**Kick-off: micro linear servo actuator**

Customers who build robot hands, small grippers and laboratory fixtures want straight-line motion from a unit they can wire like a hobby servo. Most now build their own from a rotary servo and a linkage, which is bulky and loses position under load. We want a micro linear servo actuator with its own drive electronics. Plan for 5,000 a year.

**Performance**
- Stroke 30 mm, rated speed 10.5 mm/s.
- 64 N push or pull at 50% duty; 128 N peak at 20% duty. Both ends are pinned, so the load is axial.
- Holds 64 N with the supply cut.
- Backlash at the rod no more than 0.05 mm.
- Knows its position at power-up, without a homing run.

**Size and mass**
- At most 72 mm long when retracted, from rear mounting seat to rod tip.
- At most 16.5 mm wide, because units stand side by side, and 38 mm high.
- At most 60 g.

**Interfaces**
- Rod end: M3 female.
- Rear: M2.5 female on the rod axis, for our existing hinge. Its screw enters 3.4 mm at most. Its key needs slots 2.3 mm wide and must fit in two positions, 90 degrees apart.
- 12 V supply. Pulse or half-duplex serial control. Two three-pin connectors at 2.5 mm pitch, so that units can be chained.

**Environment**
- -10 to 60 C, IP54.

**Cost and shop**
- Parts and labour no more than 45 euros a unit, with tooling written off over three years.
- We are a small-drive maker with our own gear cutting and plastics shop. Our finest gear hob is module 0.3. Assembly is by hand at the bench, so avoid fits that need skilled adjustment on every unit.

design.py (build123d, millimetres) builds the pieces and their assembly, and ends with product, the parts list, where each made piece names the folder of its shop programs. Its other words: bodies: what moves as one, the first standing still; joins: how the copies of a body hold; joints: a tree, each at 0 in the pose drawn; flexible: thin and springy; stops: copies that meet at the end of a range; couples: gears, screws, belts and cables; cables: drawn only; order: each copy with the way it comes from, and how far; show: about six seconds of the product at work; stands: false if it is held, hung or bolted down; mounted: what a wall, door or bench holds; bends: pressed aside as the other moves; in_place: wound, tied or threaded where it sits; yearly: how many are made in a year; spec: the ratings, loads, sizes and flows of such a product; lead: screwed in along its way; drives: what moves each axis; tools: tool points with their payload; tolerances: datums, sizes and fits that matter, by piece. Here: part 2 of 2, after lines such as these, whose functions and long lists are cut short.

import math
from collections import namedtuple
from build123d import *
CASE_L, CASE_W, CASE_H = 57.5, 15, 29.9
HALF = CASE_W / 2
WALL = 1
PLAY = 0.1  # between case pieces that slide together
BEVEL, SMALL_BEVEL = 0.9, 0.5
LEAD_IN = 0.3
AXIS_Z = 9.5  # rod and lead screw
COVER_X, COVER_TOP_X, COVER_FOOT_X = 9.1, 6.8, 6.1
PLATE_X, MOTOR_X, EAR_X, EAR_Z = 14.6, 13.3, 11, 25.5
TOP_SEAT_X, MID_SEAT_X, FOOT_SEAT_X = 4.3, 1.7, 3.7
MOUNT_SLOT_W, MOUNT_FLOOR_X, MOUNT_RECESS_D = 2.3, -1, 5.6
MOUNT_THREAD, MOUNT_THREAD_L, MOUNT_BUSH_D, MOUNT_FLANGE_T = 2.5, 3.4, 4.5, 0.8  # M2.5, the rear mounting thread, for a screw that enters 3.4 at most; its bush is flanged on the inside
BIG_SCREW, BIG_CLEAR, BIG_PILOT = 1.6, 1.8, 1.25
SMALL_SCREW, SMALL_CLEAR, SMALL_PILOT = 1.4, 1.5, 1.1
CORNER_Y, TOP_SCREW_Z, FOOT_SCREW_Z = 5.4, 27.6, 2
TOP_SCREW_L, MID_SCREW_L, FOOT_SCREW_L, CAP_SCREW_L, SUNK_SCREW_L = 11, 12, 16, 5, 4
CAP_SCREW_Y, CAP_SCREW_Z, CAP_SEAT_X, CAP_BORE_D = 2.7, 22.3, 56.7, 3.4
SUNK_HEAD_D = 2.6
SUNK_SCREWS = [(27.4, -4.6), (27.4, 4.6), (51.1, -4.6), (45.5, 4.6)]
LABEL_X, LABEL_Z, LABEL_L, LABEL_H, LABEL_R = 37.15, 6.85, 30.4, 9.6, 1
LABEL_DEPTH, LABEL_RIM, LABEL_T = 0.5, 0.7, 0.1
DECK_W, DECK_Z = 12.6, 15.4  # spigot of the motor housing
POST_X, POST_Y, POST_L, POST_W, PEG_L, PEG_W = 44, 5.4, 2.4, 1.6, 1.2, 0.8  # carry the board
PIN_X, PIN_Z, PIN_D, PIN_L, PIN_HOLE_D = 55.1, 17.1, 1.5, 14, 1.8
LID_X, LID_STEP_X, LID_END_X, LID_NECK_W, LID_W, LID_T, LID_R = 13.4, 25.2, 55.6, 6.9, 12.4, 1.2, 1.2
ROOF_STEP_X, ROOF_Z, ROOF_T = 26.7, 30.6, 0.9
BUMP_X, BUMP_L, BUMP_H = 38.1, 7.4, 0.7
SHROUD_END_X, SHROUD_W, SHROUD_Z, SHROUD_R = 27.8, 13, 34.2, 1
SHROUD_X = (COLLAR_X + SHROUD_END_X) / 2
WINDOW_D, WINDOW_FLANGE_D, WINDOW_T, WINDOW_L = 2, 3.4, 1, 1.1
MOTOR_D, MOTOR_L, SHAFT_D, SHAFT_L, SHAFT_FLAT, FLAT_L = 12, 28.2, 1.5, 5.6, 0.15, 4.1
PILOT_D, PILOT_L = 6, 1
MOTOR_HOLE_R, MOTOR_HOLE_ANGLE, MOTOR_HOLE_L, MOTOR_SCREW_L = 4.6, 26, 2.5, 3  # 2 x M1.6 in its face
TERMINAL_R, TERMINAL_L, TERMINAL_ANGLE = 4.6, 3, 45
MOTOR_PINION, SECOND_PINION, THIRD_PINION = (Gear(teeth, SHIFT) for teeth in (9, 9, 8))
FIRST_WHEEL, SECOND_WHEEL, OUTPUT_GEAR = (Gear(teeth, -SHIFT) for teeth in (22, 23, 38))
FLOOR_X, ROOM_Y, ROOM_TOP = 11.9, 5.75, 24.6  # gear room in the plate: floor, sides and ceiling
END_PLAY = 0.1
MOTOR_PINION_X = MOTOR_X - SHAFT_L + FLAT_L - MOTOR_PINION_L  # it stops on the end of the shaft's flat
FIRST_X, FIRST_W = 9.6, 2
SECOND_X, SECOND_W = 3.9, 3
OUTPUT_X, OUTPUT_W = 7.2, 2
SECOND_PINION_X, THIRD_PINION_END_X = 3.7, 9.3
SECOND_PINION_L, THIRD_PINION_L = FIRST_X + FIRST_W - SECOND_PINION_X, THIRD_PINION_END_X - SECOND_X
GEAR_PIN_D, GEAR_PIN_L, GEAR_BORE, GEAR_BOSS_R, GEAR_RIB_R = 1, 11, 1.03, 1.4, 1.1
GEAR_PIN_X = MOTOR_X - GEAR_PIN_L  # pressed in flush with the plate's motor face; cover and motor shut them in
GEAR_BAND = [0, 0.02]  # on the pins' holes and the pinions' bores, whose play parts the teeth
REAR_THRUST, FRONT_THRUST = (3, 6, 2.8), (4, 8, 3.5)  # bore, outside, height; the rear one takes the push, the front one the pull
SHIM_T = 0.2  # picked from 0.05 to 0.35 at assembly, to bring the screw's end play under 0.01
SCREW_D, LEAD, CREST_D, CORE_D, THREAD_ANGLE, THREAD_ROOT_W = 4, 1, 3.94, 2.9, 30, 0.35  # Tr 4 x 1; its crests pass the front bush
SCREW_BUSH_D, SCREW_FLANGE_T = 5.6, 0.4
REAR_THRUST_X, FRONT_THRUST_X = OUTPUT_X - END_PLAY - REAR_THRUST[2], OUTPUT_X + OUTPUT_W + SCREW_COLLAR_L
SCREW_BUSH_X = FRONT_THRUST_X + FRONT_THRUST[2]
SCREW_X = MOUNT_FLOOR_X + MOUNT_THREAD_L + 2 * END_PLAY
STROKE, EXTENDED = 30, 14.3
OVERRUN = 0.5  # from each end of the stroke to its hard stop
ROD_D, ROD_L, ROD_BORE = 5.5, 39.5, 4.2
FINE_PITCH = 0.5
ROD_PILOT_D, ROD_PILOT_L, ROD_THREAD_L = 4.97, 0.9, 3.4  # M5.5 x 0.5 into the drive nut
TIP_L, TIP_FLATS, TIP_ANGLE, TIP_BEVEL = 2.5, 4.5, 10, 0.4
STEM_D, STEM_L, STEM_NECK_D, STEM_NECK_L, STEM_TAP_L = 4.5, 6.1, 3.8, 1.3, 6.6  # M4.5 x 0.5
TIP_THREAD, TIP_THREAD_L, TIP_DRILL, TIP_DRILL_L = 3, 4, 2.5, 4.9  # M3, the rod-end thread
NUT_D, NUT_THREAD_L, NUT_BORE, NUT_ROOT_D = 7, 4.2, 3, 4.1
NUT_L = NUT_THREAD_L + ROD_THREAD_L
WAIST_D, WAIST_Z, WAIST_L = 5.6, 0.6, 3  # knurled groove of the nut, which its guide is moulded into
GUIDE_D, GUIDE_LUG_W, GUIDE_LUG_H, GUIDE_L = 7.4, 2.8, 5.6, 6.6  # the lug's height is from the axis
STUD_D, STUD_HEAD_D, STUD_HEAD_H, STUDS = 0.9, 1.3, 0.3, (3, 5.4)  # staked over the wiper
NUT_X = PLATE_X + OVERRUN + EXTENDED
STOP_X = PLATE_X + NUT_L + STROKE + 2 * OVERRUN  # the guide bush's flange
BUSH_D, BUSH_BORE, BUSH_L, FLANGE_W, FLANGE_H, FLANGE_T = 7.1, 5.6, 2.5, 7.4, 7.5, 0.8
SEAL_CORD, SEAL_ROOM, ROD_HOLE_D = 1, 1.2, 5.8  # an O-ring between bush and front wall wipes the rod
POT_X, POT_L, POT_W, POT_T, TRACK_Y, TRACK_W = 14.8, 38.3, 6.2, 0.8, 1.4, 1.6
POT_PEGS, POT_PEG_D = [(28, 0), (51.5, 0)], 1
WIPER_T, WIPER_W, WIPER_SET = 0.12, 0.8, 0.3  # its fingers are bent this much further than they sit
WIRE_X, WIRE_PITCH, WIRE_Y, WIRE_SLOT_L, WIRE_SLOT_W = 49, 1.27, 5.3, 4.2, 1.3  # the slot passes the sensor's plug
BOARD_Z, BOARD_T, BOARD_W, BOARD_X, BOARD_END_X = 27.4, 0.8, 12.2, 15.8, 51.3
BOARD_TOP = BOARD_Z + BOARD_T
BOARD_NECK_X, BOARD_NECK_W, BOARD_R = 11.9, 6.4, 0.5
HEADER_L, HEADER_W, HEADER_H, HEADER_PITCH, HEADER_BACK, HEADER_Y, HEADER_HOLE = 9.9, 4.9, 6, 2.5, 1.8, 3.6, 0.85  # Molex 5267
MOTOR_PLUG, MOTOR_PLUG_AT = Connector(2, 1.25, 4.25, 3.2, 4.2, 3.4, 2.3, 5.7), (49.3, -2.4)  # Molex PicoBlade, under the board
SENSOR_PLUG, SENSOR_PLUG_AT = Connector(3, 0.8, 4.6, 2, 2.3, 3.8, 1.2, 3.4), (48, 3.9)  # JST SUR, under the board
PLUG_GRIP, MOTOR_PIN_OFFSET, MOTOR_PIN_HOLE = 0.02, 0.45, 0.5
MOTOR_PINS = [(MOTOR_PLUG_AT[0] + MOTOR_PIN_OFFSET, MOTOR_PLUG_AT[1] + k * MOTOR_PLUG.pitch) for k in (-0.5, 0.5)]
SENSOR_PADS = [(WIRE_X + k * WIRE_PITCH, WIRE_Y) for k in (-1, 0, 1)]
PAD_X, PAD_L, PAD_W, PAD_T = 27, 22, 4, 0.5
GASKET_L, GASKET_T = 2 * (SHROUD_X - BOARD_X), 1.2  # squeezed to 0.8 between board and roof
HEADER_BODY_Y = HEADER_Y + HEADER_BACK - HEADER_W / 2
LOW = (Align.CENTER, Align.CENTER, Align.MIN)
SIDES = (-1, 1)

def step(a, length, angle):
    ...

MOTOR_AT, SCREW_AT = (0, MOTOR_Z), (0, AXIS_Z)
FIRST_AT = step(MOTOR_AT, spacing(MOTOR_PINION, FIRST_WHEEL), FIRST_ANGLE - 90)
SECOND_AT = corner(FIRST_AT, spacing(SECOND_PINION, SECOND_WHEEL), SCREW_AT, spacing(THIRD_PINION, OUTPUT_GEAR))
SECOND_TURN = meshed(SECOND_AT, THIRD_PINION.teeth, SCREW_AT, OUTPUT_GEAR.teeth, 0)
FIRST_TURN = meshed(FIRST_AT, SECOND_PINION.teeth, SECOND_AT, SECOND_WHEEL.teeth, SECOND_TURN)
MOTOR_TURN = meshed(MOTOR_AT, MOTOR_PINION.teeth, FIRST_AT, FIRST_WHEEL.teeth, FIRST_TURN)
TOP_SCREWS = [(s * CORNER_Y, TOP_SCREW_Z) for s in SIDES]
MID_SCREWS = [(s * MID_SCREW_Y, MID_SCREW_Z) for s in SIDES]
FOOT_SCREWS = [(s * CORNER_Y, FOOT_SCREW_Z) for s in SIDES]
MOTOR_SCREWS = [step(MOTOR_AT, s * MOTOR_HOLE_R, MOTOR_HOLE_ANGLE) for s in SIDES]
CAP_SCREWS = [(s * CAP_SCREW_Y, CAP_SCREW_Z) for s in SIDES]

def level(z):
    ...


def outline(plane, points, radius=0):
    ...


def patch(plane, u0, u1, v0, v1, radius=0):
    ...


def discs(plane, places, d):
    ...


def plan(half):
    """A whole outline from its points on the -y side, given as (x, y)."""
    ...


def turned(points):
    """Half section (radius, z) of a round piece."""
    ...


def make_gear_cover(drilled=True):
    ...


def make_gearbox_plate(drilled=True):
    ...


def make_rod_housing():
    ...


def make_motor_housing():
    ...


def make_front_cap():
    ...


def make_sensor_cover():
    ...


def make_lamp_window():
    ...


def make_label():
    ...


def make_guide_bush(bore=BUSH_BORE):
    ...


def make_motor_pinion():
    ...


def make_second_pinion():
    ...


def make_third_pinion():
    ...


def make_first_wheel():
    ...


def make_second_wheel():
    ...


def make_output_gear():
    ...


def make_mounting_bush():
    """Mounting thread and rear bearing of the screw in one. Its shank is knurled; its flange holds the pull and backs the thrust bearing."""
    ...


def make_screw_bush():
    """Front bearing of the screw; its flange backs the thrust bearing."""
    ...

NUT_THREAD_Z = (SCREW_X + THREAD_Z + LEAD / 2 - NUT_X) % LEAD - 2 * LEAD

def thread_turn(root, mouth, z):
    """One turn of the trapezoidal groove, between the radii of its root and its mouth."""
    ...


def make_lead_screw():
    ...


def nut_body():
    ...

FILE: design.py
def make_drive_nut():
    groove = thread_turn(NUT_ROOT_D / 2, CORE_D / 2, NUT_THREAD_Z)
    with BuildPart() as nut:
        add(nut_body())
        Hole(NUT_BORE / 2)
        for turn in range(round(NUT_THREAD_L / LEAD) + 3):
            with Locations((0, 0, turn * LEAD)):
                add(groove, mode=Mode.SUBTRACT)
        extrude(discs(level(NUT_L), [(0, 0)], ROD_D - FINE_PITCH), amount=-ROD_THREAD_L, mode=Mode.SUBTRACT)
        extrude(discs(level(NUT_L), [(0, 0)], ROD_D), amount=ROD_PILOT_L - END_PLAY - ROD_THREAD_L, mode=Mode.SUBTRACT)
    return nut.part


def make_nut_guide(staked=True):
    """Its lug points to -y, keeps the nut from turning and carries the wiper."""
    foot, studs = Plane.XZ.offset(GUIDE_LUG_H), [(0, z) for z in STUDS]
    with BuildPart() as guide:
        extrude(discs(level(WAIST_Z), [(0, 0)], GUIDE_D), amount=WAIST_L)
        extrude(patch(level(WAIST_Z), -GUIDE_LUG_W / 2, GUIDE_LUG_W / 2, -GUIDE_LUG_H, 0), amount=GUIDE_L)
        add(nut_body(), mode=Mode.SUBTRACT)
        extrude(discs(foot, studs, STUD_D), amount=WIPER_T + STUD_HEAD_H * (1 if staked else (STUD_HEAD_D / STUD_D) ** 2))
        if staked:
            extrude(discs(foot.offset(WIPER_T), studs, STUD_HEAD_D), amount=STUD_HEAD_H)
    return guide.part


def make_rod():
    radius, bore, tap = ROD_D / 2, ROD_BORE / 2, STEM_D / 2
    land = ROD_L - STEM_TAP_L - 2 * FINE_PITCH
    section = [(bore, 0), (ROD_PILOT_D / 2, 0), (ROD_PILOT_D / 2, ROD_PILOT_L), (radius, ROD_PILOT_L + (ROD_D - ROD_PILOT_D) / 2), (radius, ROD_L - END_PLAY), (radius - END_PLAY, ROD_L),
               (tap, ROD_L), (tap, ROD_L - STEM_TAP_L), (tap - FINE_PITCH / 2, ROD_L - STEM_TAP_L), (tap - FINE_PITCH / 2, land), (bore, land)]
    with BuildPart() as rod:
        revolve(turned(section), Axis.Z)
    return rod.part


def make_rod_end_nut():
    radius, stem, neck, drill = ROD_D / 2, STEM_D / 2, STEM_NECK_D / 2, TIP_DRILL / 2
    section = [(0, -STEM_L), (stem - LEAD_IN, -STEM_L), (stem, LEAD_IN - STEM_L), (stem, -STEM_NECK_L), (neck, -STEM_NECK_L), (neck, 0), (radius, 0), (radius, TIP_L - TIP_BEVEL), (radius - TIP_BEVEL, TIP_L),
               (TIP_THREAD / 2, TIP_L), (TIP_THREAD / 2, TIP_L - TIP_THREAD_L), (drill, TIP_L - TIP_THREAD_L), (drill, TIP_L - TIP_DRILL_L), (0, TIP_L - TIP_DRILL_L - drill / math.tan(math.radians(59)))]
    with BuildPart() as nut:
        revolve(turned(section), Axis.Z)
        with PolarLocations(TIP_FLATS / 2 + WALL / 2, 4):  # spanner flats
            Box(WALL, ROD_D, TIP_L, align=LOW, mode=Mode.SUBTRACT)
    return nut.part


# ---- Electrics
def board_outline():
    neck, half, notch = BOARD_NECK_W / 2, BOARD_W / 2, PEG_L / 2 + END_PLAY
    deep = half - PEG_W - 2 * PLAY
    half_plan = [(BOARD_NECK_X, -neck), (BOARD_X, -neck), (BOARD_X, -half), (POST_X - notch, -half), (POST_X - notch, -deep), (POST_X + notch, -deep), (POST_X + notch, -half), (BOARD_END_X, -half)]
    with BuildSketch() as sketch:
        Polygon(*plan(half_plan), align=None)
        fillet([v for v in sketch.vertices() if abs(abs(v.X - POST_X) - notch) > PLAY or abs(v.Y) < half - PLAY], BOARD_R)
    return sketch.sketch


HEADER_PINS = [(SHROUD_X + k * HEADER_PITCH, side * HEADER_Y) for side in SIDES for k in (-1, 0, 1)]


def make_control_board():
    with BuildPart() as board:
        extrude(board_outline(), amount=BOARD_T)
        for places, d in ((HEADER_PINS, HEADER_HOLE), (MOTOR_PINS, MOTOR_PIN_HOLE)):
            extrude(discs(Plane.XY, places, d), amount=BOARD_T, mode=Mode.SUBTRACT)
    return board.part


def make_board_pad():
    with BuildPart() as pad:
        with BuildSketch():
            RectangleRounded(PAD_L, PAD_W, SMALL_BEVEL)
        extrude(amount=PAD_T)
    return pad.part


def make_connector_gasket():
    with BuildPart() as gasket:
        with BuildSketch():
            RectangleRounded(GASKET_L, BOARD_W, BOARD_R)
            with Locations(*[(0, side * HEADER_BODY_Y) for side in SIDES]):
                Rectangle(HEADER_L, HEADER_W, mode=Mode.SUBTRACT)
        extrude(amount=GASKET_T)
    return gasket.part


# ---- Bought parts; the threads of screws are drawn plain
def make_header():
    """Molex 5267-03A, its pins clipped under the board."""
    skin, pin, tail, key = 0.6, 0.7, BOARD_T + 0.9, 1
    body = [(-HEADER_L / 2, -HEADER_BACK), (HEADER_L / 2 - key, -HEADER_BACK), (HEADER_L / 2, key - HEADER_BACK), (HEADER_L / 2, HEADER_W - HEADER_BACK), (-HEADER_L / 2, HEADER_W - HEADER_BACK)]
    with BuildPart() as header:
        extrude(outline(Plane.XY, body), amount=HEADER_H)
        offset(amount=-skin, openings=header.faces().sort_by(Axis.Z)[-1], kind=Kind.INTERSECTION)
        with Locations((0, HEADER_W - HEADER_BACK, HEADER_H / 2)):  # latch window
            Box(2 * HEADER_PITCH, 3 * skin, HEADER_H, align=LOW, mode=Mode.SUBTRACT)
        with Locations(*[(k * HEADER_PITCH, 0, -tail) for k in (-1, 0, 1)]):
            Cylinder(pin / 2, tail + HEADER_H - key, align=LOW)
    return header.part


def make_socket(kind, tail=0):
    """It stands on z = 0; the slot in one wall takes its plug's key. Its contacts are left out."""
    with BuildPart() as socket:
        Box(kind.length, kind.width, kind.height, align=LOW)
        add(make_plug(kind, PLUG_GRIP), mode=Mode.SUBTRACT)
        if tail:
            extrude(discs(Plane.XY, [(side * kind.pitch / 2, -MOTOR_PIN_OFFSET) for side in SIDES], 0.36), amount=-tail)
    return socket.part


def make_plug(kind, less=0):
    """As it sits in its socket."""
    floor, key, end, side = 0.7, 0.15, (kind.plug_length - less) / 2, (kind.plug_width - less) / 2
    with BuildPart() as plug:
        extrude(patch(level(floor), -end, end, -side, side), amount=kind.mated - floor)
        extrude(patch(level(2 * floor), 0, end + key, 0, kind.plug_width / 3), amount=kind.mated - 2 * floor)
    return plug.part


def make_motor_can():
    """Its face lies on z = 0, the shaft points to -z."""
    radius, bore = MOTOR_D / 2, SHAFT_D / 2 + 0.02
    section = [(bore, -PILOT_L), (PILOT_D / 2, -PILOT_L), (PILOT_D / 2, 0), (radius, 0), (radius, 1.4), (radius - 0.1, 1.5), (radius, 1.6),
               (radius, MOTOR_L), (2, MOTOR_L), (2, MOTOR_L + 0.7), (0, MOTOR_L + 0.7), (0, MOTOR_L - 1), (bore, MOTOR_L - 1)]
    with BuildPart() as can:
        revolve(turned(section), Axis.Z)
        with PolarLocations(MOTOR_HOLE_R, 2, MOTOR_HOLE_ANGLE):
            Cylinder(BIG_SCREW / 2, MOTOR_HOLE_L, align=LOW, mode=Mode.SUBTRACT)
        with Locations((0, 0, MOTOR_L)):
            with PolarLocations(TERMINAL_R, 2, -TERMINAL_ANGLE):
                Box(1, 2.6, 0.7, align=LOW)
                Box(0.2, 2, TERMINAL_L, align=LOW)
    return can.part


def make_motor_shaft():
    with BuildPart() as shaft:
        with Locations((0, 0, -SHAFT_L)):
            Cylinder(SHAFT_D / 2, SHAFT_L + MOTOR_L - 1.1, align=LOW)
        chamfer(shaft.edges().group_by(Axis.Z)[0], 0.1)
        extrude(patch(level(-SHAFT_L), SHAFT_D / 2 - SHAFT_FLAT, SHAFT_D, -SHAFT_D, SHAFT_D), amount=FLAT_L, mode=Mode.SUBTRACT)
    return shaft.part


def make_potentiometer_track():
    """A strip with a resistive track and a collector, and a tab for its three leads."""
    with BuildPart() as track:
        extrude(patch(Plane.XY, POT_X, POT_X + POT_L, -POT_W / 2, POT_W / 2), amount=POT_T)
        extrude(patch(Plane.XY, WIRE_X - 1.8, WIRE_X + 1.8, 0, WIRE_Y + 0.5), amount=POT_T)
        for side in SIDES:
            extrude(patch(level(POT_T), POT_X + 0.3, WIRE_X, side * (TRACK_Y - TRACK_W / 2), side * (TRACK_Y + TRACK_W / 2)), amount=0.02)
        extrude(discs(Plane.XY, POT_PEGS, POT_PEG_D + PLAY), amount=2 * POT_T, mode=Mode.SUBTRACT)
    return track.part


def make_potentiometer_wiper():
    """Its origin lies under the nut's rear face, at the height of the lug's foot."""
    drop = AXIS_Z - GUIDE_LUG_H - LID_T - POT_T + WIPER_SET
    end, root, touch = WAIST_Z + GUIDE_L, WAIST_Z + GUIDE_L - 0.8, 1.4
    finger = [(root, -WIPER_T), (touch, -drop), (touch - 0.7, 0.5 - drop), (touch - 0.7, 0.5 - drop + WIPER_T), (touch, WIPER_T - drop), (root, 0)]
    with BuildPart() as wiper:
        extrude(patch(Plane.XY, STUDS[0] - WALL, end, -0.8, 0.8), amount=-WIPER_T)
        extrude(patch(Plane.XY, root, end, -TRACK_Y - WIPER_W / 2, TRACK_Y + WIPER_W / 2), amount=-WIPER_T)
        for side in SIDES:
            extrude(outline(Plane.XZ.offset(side * TRACK_Y), finger), amount=WIPER_W / 2, both=True)
        extrude(discs(Plane.XY, [(x, 0) for x in STUDS], STUD_D), amount=-WIPER_T, mode=Mode.SUBTRACT)
    return wiper.part


def make_shaft_washer(bore, outside, height):
    """The turning washer of a thrust bearing; its back lies on z = 0."""
    with BuildPart() as washer:
        Cylinder(outside / 2 - 0.1, 0.33 * height, align=LOW)
        Hole(bore / 2)
    return washer.part


def make_housing_washer(bore, outside, height):
    """The fixed washer of a thrust bearing, with balls and cage as one ring."""
    inner, rim, middle, ball = bore / 2 + 0.1, outside / 2, (bore + outside) / 4, 0.17 * height
    near, far = 0.33 * height + 0.02, 0.67 * height
    with BuildPart() as washer:
        revolve(turned([(middle - ball, near), (middle + ball, near), (middle + ball, far), (rim, far), (rim, height), (inner, height), (inner, far), (middle - ball, far)]), Axis.Z)
    return washer.part


def make_shim():
    with BuildPart() as shim:
        Cylinder(REAR_THRUST[1] / 2, SHIM_T, align=LOW)
        Hole(REAR_THRUST[0] / 2 + 0.03)
    return shim.part


def make_o_ring():
    with BuildPart() as ring:
        Torus((ROD_D + SEAL_CORD) / 2, SEAL_CORD / 2)
    return ring.part


def make_dowel(d, length):
    with BuildPart() as dowel:
        Cylinder(d / 2, length, align=LOW)
        chamfer(dowel.edges().filter_by(GeomType.CIRCLE), d / 10)
    return dowel.part


def make_grooved_pin():
    with BuildPart() as pin:
        add(make_dowel(PIN_D, PIN_L))
        with Locations((0, 0, WALL)):
            with PolarLocations(PIN_D / 2, 3):
                Box(0.2, 0.2, PIN_L - 2 * WALL, rotation=(0, 0, 45), align=LOW, mode=Mode.SUBTRACT)
    return pin.part


def cross_recess(top, d):
    with BuildPart() as recess:
        for angle in (0, 90):
            extrude(outline(Plane.XZ.rotated((0, 0, angle)), [(-0.55 * d, top), (-0.15 * d, top - 0.55 * d), (0.15 * d, top - 0.55 * d), (0.55 * d, top)]), amount=0.13 * d, both=True)
    return recess.part


def make_pan_screw(d, length):
    head, height = 0.94 * d, 0.83 * d
    with BuildPart() as screw:
        revolve(turned([(0, -length), (0.1 * d, -length), (d / 2, 0.8 * d - length), (d / 2, 0), (head, 0), (head, height), (0, height)]), Axis.Z)
        fillet(screw.edges().group_by(Axis.Z)[-1], 0.45 * d)
        add(cross_recess(height, d), mode=Mode.SUBTRACT)
    return screw.part


def make_motor_screw():
    d, length, head, key = BIG_SCREW, MOTOR_SCREW_L, 1.5, 1.5
    with BuildPart() as screw:
        revolve(turned([(0, -length), (d / 2 - 0.2, -length), (d / 2, 0.2 - length), (d / 2, 0), (head, 0), (head, d - 0.15), (head - 0.1, d), (0, d)]), Axis.Z)
        with BuildSketch(level(d)):
            RegularPolygon(key / 2, 6, major_radius=False)
        extrude(amount=-0.55 * d, mode=Mode.SUBTRACT)
    return screw.part


def make_sunk_screw(d, length):
    with BuildPart() as screw:
        revolve(turned([(0, -length), (0.3 * d, -length), (d / 2, 0.3 * d - length), (d / 2, (d - SUNK_HEAD_D) / 2), (SUNK_HEAD_D / 2, 0), (0, 0)]), Axis.Z)
        add(cross_recess(0, d), mode=Mode.SUBTRACT)
    return screw.part


def forward(x, at, turn=0):
    """Lays a round piece along the case, its z toward the rod's tip."""
    return Location(Plane((x, *at), x_dir=(0, 1, 0), z_dir=(1, 0, 0))) * Rot(0, 0, turn)


def rearward(x, at, turn=0):
    return Location(Plane((x, *at), x_dir=(0, 1, 0), z_dir=(-1, 0, 0))) * Rot(0, 0, -turn)


def under_board(at, turn=0):
    return Location((*at, BOARD_Z), (180, 0, turn))


ROD_X = NUT_X + NUT_THREAD_L
TIP_X = ROD_X + ROD_L

if __name__ == "__main__":
    gear_pin, header, label = make_dowel(GEAR_PIN_D, GEAR_PIN_L), make_header(), make_label()
    top_screw, foot_screw, cap_screw = (make_pan_screw(BIG_SCREW, length) for length in (TOP_SCREW_L, FOOT_SCREW_L, CAP_SCREW_L))
    mid_screw, sunk_screw, motor_screw = make_pan_screw(SMALL_SCREW, MID_SCREW_L), make_sunk_screw(SMALL_SCREW, SUNK_SCREW_L), make_motor_screw()
    assembly = Compound(children=[
        Location() * make_gearbox_plate(),  # Gearbox plate-1
        Location() * make_gear_cover(),  # Gear cover-1
        Location() * make_rod_housing(),  # Rod housing-1
        Location() * make_motor_housing(),  # Motor housing-1
        Location() * make_front_cap(),  # Front cap-1
        Location() * make_sensor_cover(),  # Sensor cover-1
        Location((BUMP_X, 0, ROOF_Z + BUMP_H - WINDOW_L)) * make_lamp_window(),  # Lamp window-1
        Location((LABEL_X, LABEL_DEPTH - HALF, LABEL_Z), (90, 0, 0)) * label,  # Label-1
        forward(STOP_X, SCREW_AT) * make_guide_bush(),  # Guide bush-1
        forward(STOP_X + BUSH_L + SEAL_ROOM / 2, SCREW_AT) * make_o_ring(),  # Rod seal-1
        forward(MOUNT_FLOOR_X, SCREW_AT) * make_mounting_bush(),  # Mounting bush-1
        forward(SCREW_BUSH_X, SCREW_AT) * make_screw_bush(),  # Screw bush-1
        forward(MOTOR_X, MOTOR_AT) * make_motor_can(),  # Motor can-1
        forward(MOTOR_X, MOTOR_AT, MOTOR_TURN) * make_motor_shaft(),  # Motor shaft-1
        *[rearward(FLOOR_X, at) * motor_screw for at in MOTOR_SCREWS],  # Motor screw
        forward(MOTOR_PINION_X, MOTOR_AT, MOTOR_TURN) * make_motor_pinion(),  # Motor pinion-1
        forward(FIRST_X, FIRST_AT, FIRST_TURN) * make_first_wheel(),  # First wheel-1
        forward(SECOND_PINION_X, FIRST_AT, FIRST_TURN) * make_second_pinion(),  # Second pinion-1
        rearward(SECOND_X + SECOND_W, SECOND_AT, SECOND_TURN) * make_second_wheel(),  # Second wheel-1
        rearward(THIRD_PINION_END_X, SECOND_AT, SECOND_TURN) * make_third_pinion(),  # Third pinion-1
        forward(OUTPUT_X, SCREW_AT) * make_output_gear(),  # Output gear-1
        *[forward(GEAR_PIN_X, at) * gear_pin for at in (FIRST_AT, SECOND_AT)],  # Gear pin
        forward(SCREW_X, SCREW_AT) * make_lead_screw(),  # Lead screw-1
        rearward(REAR_THRUST_X + REAR_THRUST[2], SCREW_AT) * make_housing_washer(*REAR_THRUST),  # Rear thrust bearing housing washer-1
        rearward(REAR_THRUST_X + REAR_THRUST[2], SCREW_AT) * make_shaft_washer(*REAR_THRUST),  # Rear thrust bearing shaft washer-1
        forward(FRONT_THRUST_X, SCREW_AT) * make_housing_washer(*FRONT_THRUST),  # Front thrust bearing housing washer-1
        forward(FRONT_THRUST_X, SCREW_AT) * make_shaft_washer(*FRONT_THRUST),  # Front thrust bearing shaft washer-1
        forward(REAR_THRUST_X - SHIM_T, SCREW_AT) * make_shim(),  # Shim-1
        forward(NUT_X, SCREW_AT) * make_drive_nut(),  # Drive nut-1
        forward(NUT_X, SCREW_AT) * make_nut_guide(),  # Nut guide-1
        forward(ROD_X, SCREW_AT) * make_rod(),  # Rod-1
        forward(TIP_X, SCREW_AT, TIP_ANGLE) * make_rod_end_nut(),  # Rod end nut-1
        Location((0, 0, LID_T)) * make_potentiometer_track(),  # Potentiometer track-1
        Location((NUT_X, 0, AXIS_Z - GUIDE_LUG_H)) * make_potentiometer_wiper(),  # Potentiometer wiper-1
        Location((0, 0, BOARD_Z)) * make_control_board(),  # Control board-1
        Location((PAD_X, 0, BOARD_Z - PAD_T)) * make_board_pad(),  # Board pad-1
        Location((SHROUD_X, 0, BOARD_TOP)) * make_connector_gasket(),  # Connector gasket-1
        *[Location((SHROUD_X, side * HEADER_Y, BOARD_TOP), (0, 0, 90 + 90 * side)) * header for side in SIDES],  # Bus header
        under_board(MOTOR_PLUG_AT, 90) * make_socket(MOTOR_PLUG, 2 * BOARD_T),  # Motor socket-1
        under_board(MOTOR_PLUG_AT, 90) * make_plug(MOTOR_PLUG),  # Motor plug-1
        under_board(SENSOR_PLUG_AT) * make_socket(SENSOR_PLUG),  # Sensor socket-1
        under_board(SENSOR_PLUG_AT) * make_plug(SENSOR_PLUG),  # Sensor plug-1
        *[rearward(TOP_SEAT_X, at) * top_screw for at in TOP_SCREWS],  # Top screw
        *[rearward(MID_SEAT_X, at) * mid_screw for at in MID_SCREWS],  # Middle screw
        *[rearward(FOOT_SEAT_X, at) * foot_screw for at in FOOT_SCREWS],  # Bottom screw
        *[forward(CAP_SEAT_X, at) * cap_screw for at in CAP_SCREWS],  # Cap screw
        *[Location((x, y, 0), (180, 0, 0)) * sunk_screw for x, y in SUNK_SCREWS],  # Sensor cover screw
        Location((PIN_X, PIN_L / 2, PIN_Z), (90, 0, 0)) * make_grooved_pin(),  # Cross pin-1
    ])


def made(folder, material, finish, **more):
    return {"folder": folder, "material": material, "finish": finish, **more}


def thread(male, d, pitch, z0, z1, at=(0, 0)):
    return {"male": male, "d": d, "pitch": pitch, "from": [*at, z0], "to": [*at, z1]}


def both(name, count=2):
    return [f"{name}-{k + 1}" for k in range(count)]


def put(copies, way, travel):
    return {"put": copies, "from": way, "travel": travel}


def hinge(name, at):
    return {"name": name, "type": "hinge", "on": "case", "moves": name, "at": [COVER_X, *at], "axis": FRONT}


FRONT, REAR, UP, DOWN, NEAR = [1, 0, 0], [-1, 0, 0], [0, 0, 1], [0, 0, -1], [0, -1, 0]
MOTOR = "coreless DC motor 12 x 28.2, 12 V, 25000 rpm, 4.5 ohm, 0.07 mH, 11 mNm at stall, shaft with a flat"
BEARINGS = {"Rear": "grooved thrust ball bearing F3-6G, 3 x 6 x 2.8", "Front": "grooved thrust ball bearing F4-8G, 4 x 8 x 3.5"}

TERMINALS = [[MOTOR_X + MOTOR_L + TERMINAL_L, *step(MOTOR_AT, side * TERMINAL_R, -TERMINAL_ANGLE)] for side in SIDES]
MOTOR_LEADS = [[["case", TERMINALS[0], DOWN], ["case", [POST_X + 3, MOTOR_PINS[0][1], DECK_Z + 2], FRONT], ["case", [*MOTOR_PINS[0], BOARD_Z - MOTOR_PLUG.mated], UP]],
               [["case", TERMINALS[1], FRONT], ["case", [*MOTOR_PINS[1], BOARD_Z - MOTOR_PLUG.mated], UP]]]
SENSOR_LEADS = [[["case", [*pad, LID_T + POT_T], UP], ["case", [*pad, DECK_Z], UP], ["case", [SENSOR_PLUG_AT[0] + k * SENSOR_PLUG.pitch, SENSOR_PLUG_AT[1], BOARD_Z - SENSOR_PLUG.mated], UP]]
                for k, pad in zip((-1, 0, 1), SENSOR_PADS)]
TIP = [TIP_X + TIP_L, *SCREW_AT]

product = {
    "name": "Micro linear servo actuator 12 V 64 N",
    "yearly": 5000,
    "pieces": {
        "Gearbox plate": made("gearbox_plate", "PA6-GF30", "black plastic"),
        "Gear cover": made("gear_cover", "PA6-GF30", "black plastic"),
        "Rod housing": made("rod_housing", "PA6-GF30", "black plastic"),
        "Motor housing": made("motor_housing", "PA6-GF30", "black plastic"),
        "Front cap": made("front_cap", "PA6-GF30", "black plastic"),
        "Sensor cover": made("sensor_cover", "PA6-GF30", "black plastic"),
        "Lamp window": made("lamp_window", "PC", "clear"),
        "Label": made("label", "PET", "white plastic"),
        "Guide bush": made("guide_bush", "acetal (POM)", "black plastic"),
        "Motor pinion": made("motor_pinion", "aluminium 7075-T6", "aluminium"),
        "First wheel": made("first_wheel", "acetal (POM)", "white plastic"),
        "Second pinion": made("second_pinion", "stainless steel 420", "stainless steel"),
        "Second wheel": made("second_wheel", "acetal (POM)", "white plastic"),
        "Third pinion": made("third_pinion", "stainless steel 420", "stainless steel"),
        "Output gear": made("output_gear", "stainless steel 420", "stainless steel"),
        "Mounting bush": made("mounting_bush", "phosphor bronze", "bronze", threads=[thread(False, MOUNT_THREAD, 0.45, 0, MOUNT_THREAD_L)]),
        "Screw bush": made("screw_bush", "phosphor bronze", "bronze"),
        "Lead screw": made("lead_screw", "stainless steel 303", "stainless steel"),
        "Drive nut": made("drive_nut", "phosphor bronze", "bronze", threads=[thread(False, ROD_D, FINE_PITCH, NUT_L, NUT_THREAD_L + ROD_PILOT_L - END_PLAY)]),
        "Nut guide": made("nut_guide", "acetal (POM)", "white plastic", set=True),
        "Rod": made("rod", "stainless steel 303", "polished stainless steel", threads=[thread(True, ROD_D, FINE_PITCH, ROD_PILOT_L, ROD_THREAD_L + FINE_PITCH), thread(False, STEM_D, FINE_PITCH, ROD_L, ROD_L - STEM_TAP_L)]),
        "Rod end nut": made("rod_end_nut", "stainless steel 303", "stainless steel", threads=[thread(True, STEM_D, FINE_PITCH, -STEM_L, -STEM_NECK_L), thread(False, TIP_THREAD, FINE_PITCH, TIP_L, TIP_L - TIP_THREAD_L)]),
        "Control board": made("control_board", "FR4", "green"),
        "Board pad": made("board_pad", "rubber EPDM", "black rubber"),
        "Connector gasket": made("connector_gasket", "foam", "black rubber"),  # closed-cell, self-adhesive
        "Motor can": {"bought": MOTOR, "material": "steel", "finish": "nickel", "grams": 15.55, "threads": [thread(False, BIG_SCREW, 0.35, 0, MOTOR_HOLE_L, step((0, 0), side * MOTOR_HOLE_R, MOTOR_HOLE_ANGLE)) for side in SIDES]},
        "Motor shaft": {"bought": MOTOR, "material": "stainless steel", "finish": "steel", "grams": 0.45},
        "Potentiometer track": {"bought": "linear potentiometer element 10k, conductive plastic on a self-adhesive strip, 33 mm travel, with three leads", "material": "FR4", "finish": "black plastic", "grams": 0.5},
        "Potentiometer wiper": {"bought": "potentiometer wiper, two spring fingers with precious-metal tips", "material": "phosphor bronze", "finish": "bronze", "flexible": True},
        "Motor socket": {"bought": "Molex PicoBlade 53047-0210 header, 2 pins, 1.25 mm pitch", "material": "PA6", "finish": "white plastic"},
        "Motor plug": {"bought": "Molex PicoBlade 51021-0200 plug, 2 pins, keyed", "material": "PA6", "finish": "white plastic"},
        "Sensor socket": {"bought": "JST BM03B-SURS-TF header, 3 pins, 0.8 mm pitch", "material": "PA6", "finish": "white plastic"},
        "Sensor plug": {"bought": "JST 03SUR-32S plug, 3 pins, keyed", "material": "PA6", "finish": "white plastic"},
        "Bus header": {"bought": "Molex 5267-03A header, 3 pins, 2.5 mm pitch, 3 A", "material": "PA6", "finish": "white plastic", "grams": 0.3},
        **{f"{place} thrust bearing {side} washer": {"bought": name, "material": "bearing steel", "finish": "steel"} for place, name in BEARINGS.items() for side in ("housing", "shaft")},
        "Shim": {"bought": "precision shim ring 3 x 6 x 0.2, from a set in steps of 0.01", "material": "steel", "finish": "steel"},
        "Gear pin": {"bought": f"dowel pin {GEAR_PIN_D} m6 x {GEAR_PIN_L}, length within 0.25, hardened to 60 HRC and ground", "material": "bearing steel", "finish": "steel"},
        "Rod seal": {"bought": f"ORING {ROD_D}x{SEAL_CORD}", "material": "rubber NBR"},
        "Cross pin": {"bought": f"grooved pin ISO 8740 {PIN_D} x {PIN_L}", "material": "stainless steel", "finish": "stainless steel"},
        "Motor screw": {"bought": f"ISO4762 M{BIG_SCREW}x{MOTOR_SCREW_L}"},
        "Top screw": {"bought": f"TAPPING {BIG_SCREW}x{TOP_SCREW_L}", "finish": "nickel"},
        "Middle screw": {"bought": f"TAPPING {SMALL_SCREW}x{MID_SCREW_L}", "finish": "nickel"},
        "Bottom screw": {"bought": f"TAPPING {BIG_SCREW}x{FOOT_SCREW_L}", "finish": "nickel"},
        "Cap screw": {"bought": f"TAPPING {BIG_SCREW}x{CAP_SCREW_L}", "finish": "nickel"},
        "Sensor cover screw": {"bought": f"countersunk tapping screw {SMALL_SCREW} x {SUNK_SCREW_L}, cross recess", "material": "steel", "finish": "nickel", "threads": [thread(True, SMALL_SCREW, -0.45, -0.6, -SUNK_SCREW_L)]},
    },
    "bodies": {
        "case": ["Gearbox plate-1"],
        "rotor": ["Motor shaft-1", "Motor pinion-1"],
        "first pair": ["First wheel-1", "Second pinion-1"],
        "second pair": ["Second wheel-1", "Third pinion-1"],
        "screw": ["Lead screw-1", "Output gear-1", "Rear thrust bearing shaft washer-1", "Front thrust bearing shaft washer-1"],
        "rod": ["Drive nut-1", "Nut guide-1", "Rod-1", "Rod end nut-1", "Potentiometer wiper-1"],
    },
    "joins": [
        ["Motor pinion-1", "Motor shaft-1", "glue"],  # retaining compound; the flat carries the torque
        ["First wheel-1", "Second pinion-1", "overmould"],
        ["Second wheel-1", "Third pinion-1", "overmould"],
        ["Nut guide-1", "Drive nut-1", "overmould"],
        ["Nut guide-1", "Potentiometer wiper-1", "stake"],
        ["Output gear-1", "Lead screw-1", "press"],
        *[[pin, "Gearbox plate-1", "press"] for pin in both("Gear pin")],
        ["Mounting bush-1", "Gear cover-1", "press"],
        ["Screw bush-1", "Gearbox plate-1", "press"],
        ["Guide bush-1", "Rod housing-1", "press"],  # also shut in between its seat and the potentiometer's track
        ["Cross pin-1", "Rod housing-1", "press"],  # by its raised grooves
        ["Lamp window-1", "Motor housing-1", "glue"],
        ["Potentiometer track-1", "Sensor cover-1", "glue"],  # the two are changed as one
        ["Rod-1", "Drive nut-1", "glue"],  # thread lock
        ["Rod end nut-1", "Rod-1", "glue"],  # thread lock
        *[[screw, "Motor can-1", "glue"] for screw in both("Motor screw")],  # thread lock
        ["Label-1", "Rod housing-1", "glue"],
        ["Board pad-1", "Control board-1", "glue"],
        ["Connector gasket-1", "Control board-1", "glue"],
        *[[header, "Control board-1", "solder"] for header in (*both("Bus header"), "Motor socket-1", "Sensor socket-1")],
        ["Motor plug-1", "Motor socket-1", "press"],
        ["Sensor plug-1", "Sensor socket-1", "press"],
    ],
    "bends": [["Potentiometer wiper-1", "Potentiometer track-1"]],
    "joints": [
        {"name": "stroke", "type": "slide", "on": "case", "moves": "rod", "at": [STOP_X, *SCREW_AT], "axis": FRONT, "range": [-EXTENDED, STROKE - EXTENDED]},
        hinge("screw", SCREW_AT), hinge("second pair", SECOND_AT), hinge("first pair", FIRST_AT), hinge("rotor", MOTOR_AT),
    ],
    "stops": [
        {"joint": "stroke", "at": -EXTENDED - OVERRUN, "between": ["Drive nut-1", "Gearbox plate-1"]},
        {"joint": "stroke", "at": STROKE - EXTENDED + OVERRUN, "between": ["Drive nut-1", "Guide bush-1"]},
    ],
    "couples": [
        {"follows": "screw", "drive": "stroke", "ratio": -360 / LEAD, "between": ["Lead screw-1", "Drive nut-1"]},
        {"follows": "second pair", "drive": "screw", "ratio": -OUTPUT_GEAR.teeth / THIRD_PINION.teeth, "between": ["Third pinion-1", "Output gear-1"]},
        {"follows": "first pair", "drive": "second pair", "ratio": -SECOND_WHEEL.teeth / SECOND_PINION.teeth, "between": ["Second pinion-1", "Second wheel-1"]},
        {"follows": "rotor", "drive": "first pair", "ratio": -FIRST_WHEEL.teeth / MOTOR_PINION.teeth, "between": ["Motor pinion-1", "First wheel-1"]},
    ],
    "drives": [{"joint": "stroke", "by": ["Motor can-1", "Motor shaft-1"], "rated": 64, "peak": 128, "speed": 10.5, "brake": False}],
    "tools": [{"on": "Rod end nut-1", "at": TIP, "payload_kg": 4.9}],  # the vertical working load, 48 N
    # Supply: 12 V (7 to 13), 0.43 A at the rated load, on either bus header (3 A); cutting it is the emergency stop, and the screw then holds.
    # Motor rail: 12 V behind the reverse-polarity diode (3 A), through the H-bridge (3.7 A), by a keyed plug and two 28 AWG leads to the motor; 0.73 A at 128 N.
    # The controller switches the bridge at 100 kHz, reads its current mirror and holds the mean to 1.04 A, about 190 N. Behind that the bridge chops by itself at a crest of 1.5 A.
    # Overload: the controller cuts the drive after 1 s at the limit, beyond 50% duty at 64 N or 20% at 128 N, and when the thermistor on the motor's can reads 80 C.
    # Logic rail: 3.3 V, 30 mA, from the regulator, for controller, bus buffer, lamp and thermistor.
    # Potentiometer: 3.3 V, wiper to the controller's 12-bit input, ground, by a keyed plug and three 32 AWG leads.
    "cables": [
        *[{"d": 0.7, "finish": colour, "through": lead} for colour, lead in zip(("red rubber", "black rubber"), MOTOR_LEADS)],
        *[{"d": 0.4, "finish": colour, "through": lead} for colour, lead in zip(("red rubber", "yellow rubber", "green rubber"), SENSOR_LEADS)],
    ],
    # Grease: synthetic, with PTFE, safe on plastics, -40 to 120 C, on all teeth, gear pins, journals, thrust bearings, the thread, the nut's guide and the O-ring.
    # The seams of the case are filled with silicone grease as it is closed.
    "order": [
        {"put": ["Gearbox plate-1"]},
        put(["Screw bush-1"], REAR, 12),
        put(both("Gear pin"), REAR, 14),
        {"group": "first pair", "steps": [{"put": ["Second pinion-1"]}, put(["First wheel-1"], FRONT, 5)]},  # moulded on, not pushed on
        put(["@first pair"], REAR, 14),
        {"group": "screw", "steps": [{"put": ["Lead screw-1"]}, put(["Output gear-1"], REAR, 10), put(["Front thrust bearing housing washer-1", "Front thrust bearing shaft washer-1"], FRONT, 44)]},
        put(["@screw"], REAR, 52),
        {"group": "rod", "steps": [{"put": ["Drive nut-1"]}, {"put": ["Nut guide-1"], "in_place": "poured"}, put(["Potentiometer wiper-1"], DOWN, 4), put(["Rod-1"], FRONT, 8)]},  # the guide is moulded on
        {**put(["@rod"], FRONT, 26), "lead": LEAD, "at": [NUT_X, *SCREW_AT]},  # before the motor, which is in the way of the turning lug
        put(["Motor can-1", "Motor shaft-1"], FRONT, 68),
        put(both("Motor screw"), REAR, 12),
        put(["Motor pinion-1"], REAR, 12),
        {"group": "second pair", "steps": [{"put": ["Third pinion-1"]}, put(["Second wheel-1"], REAR, 5)]},  # moulded on, not pushed on
        put(["@second pair"], REAR, 12),
        put(["Rear thrust bearing housing washer-1", "Rear thrust bearing shaft washer-1"], REAR, 8),
        put(["Shim-1"], REAR, 8),
        {"group": "cover", "steps": [{"put": ["Gear cover-1"]}, put(["Mounting bush-1"], FRONT, 14)]},
        put(["@cover"], REAR, 14),
        put(both("Middle screw"), REAR, 18),
        {"group": "rod housing", "steps": [{"put": ["Rod housing-1"]}, put(["Rod seal-1"], REAR, 46), put(["Guide bush-1"], REAR, 46)]},
        put(["@rod housing"], FRONT, 62),
        put(both("Bottom screw"), REAR, 24),
        {"group": "sensor", "steps": [{"put": ["Sensor cover-1"]}, put(["Potentiometer track-1"], UP, 4)]},  # its plug is passed up the slot first
        put(["@sensor"], DOWN, 6),
        put(both("Sensor cover screw", 4), DOWN, 8),
        {"group": "board", "steps": [{"put": ["Control board-1"]}, put(["Motor socket-1", "Sensor socket-1"], DOWN, 6), put(both("Bus header"), UP, 6),
                                     put(["Connector gasket-1"], UP, 9), put(["Board pad-1"], DOWN, 5)]},
        put(["@board"], UP, 10),
        {"put": ["Motor plug-1"], "path": [[0, 0, -4], [0, -12, 0]]},
        {"put": ["Sensor plug-1"], "path": [[0, 0, -3], [0, 12, 0]]},
        {"group": "motor housing", "steps": [{"put": ["Motor housing-1"]}, put(["Lamp window-1"], DOWN, 20)]},
        put(["@motor housing"], UP, 24),
        put(both("Top screw"), REAR, 18),
        put(["Front cap-1"], FRONT, 24),
        put(both("Cap screw"), FRONT, 24),
        put(["Cross pin-1"], NEAR, 18),
        put(["Rod end nut-1"], FRONT, 8),
        put(["Label-1"], NEAR, 5),
    ],
    "show": [
        {"move": {"stroke": STROKE - EXTENDED}, "seconds": 1.5, "steady": True},
        {"move": {"stroke": -EXTENDED}, "seconds": 2.9, "steady": True},
        {"move": {"stroke": 0}, "seconds": 1.4, "steady": True},
    ],
    "tolerances": {
        "Gearbox plate": {"datums": [[PLATE_X, HALF - WALL, FOOT_SCREW_Z + 1.5], [PLATE_X - SMALL_BEVEL, 0, AXIS_Z + SCREW_BUSH_D / 2]],
                          "features": [*[{"at": [FLOOR_X + SMALL_BEVEL, *at], "d": GEAR_PIN_D, "size": GEAR_BAND, "position": 0.04} for at in (FIRST_AT, SECOND_AT)],
                                       {"at": [FLOOR_X + SMALL_BEVEL, *MOTOR_AT], "d": PILOT_D, "position": 0.04}]},
        "Gear cover": {"datums": [[COVER_FOOT_X, HALF - WALL, FOOT_SCREW_Z + 1.5], [WALL, 0, AXIS_Z + MOUNT_BUSH_D / 2]],
                       "features": [{"at": [GEAR_PIN_X + WALL, *at], "d": GEAR_PIN_D, "size": GEAR_BAND, "position": 0.04} for at in (FIRST_AT, SECOND_AT)]},
        **{pinion: {"features": [{"at": [0, 0, length / 2], "d": GEAR_BORE, "size": GEAR_BAND}]} for pinion, length in (("Second pinion", SECOND_PINION_L), ("Third pinion", THIRD_PINION_L))},
    },
    "stands": False,
    "mounted": ["Mounting bush-1"],
    "spec": {
        "grams": 52, "size": [None, CASE_W, SHROUD_Z], "volts": 12, "watts": 5.2, "celsius": [-10, 60],
        "ip": 54,  # close, greased seams, an O-ring on the rod, a gasket round the connectors
        "mates": [["Rod end nut-1", "M3"], ["Mounting bush-1", "M2.5"]],
        "loads": [{"on": "Rod end nut-1", "newtons": 128, "way": way, "at": TIP} for way in (FRONT, REAR)],
    },
}
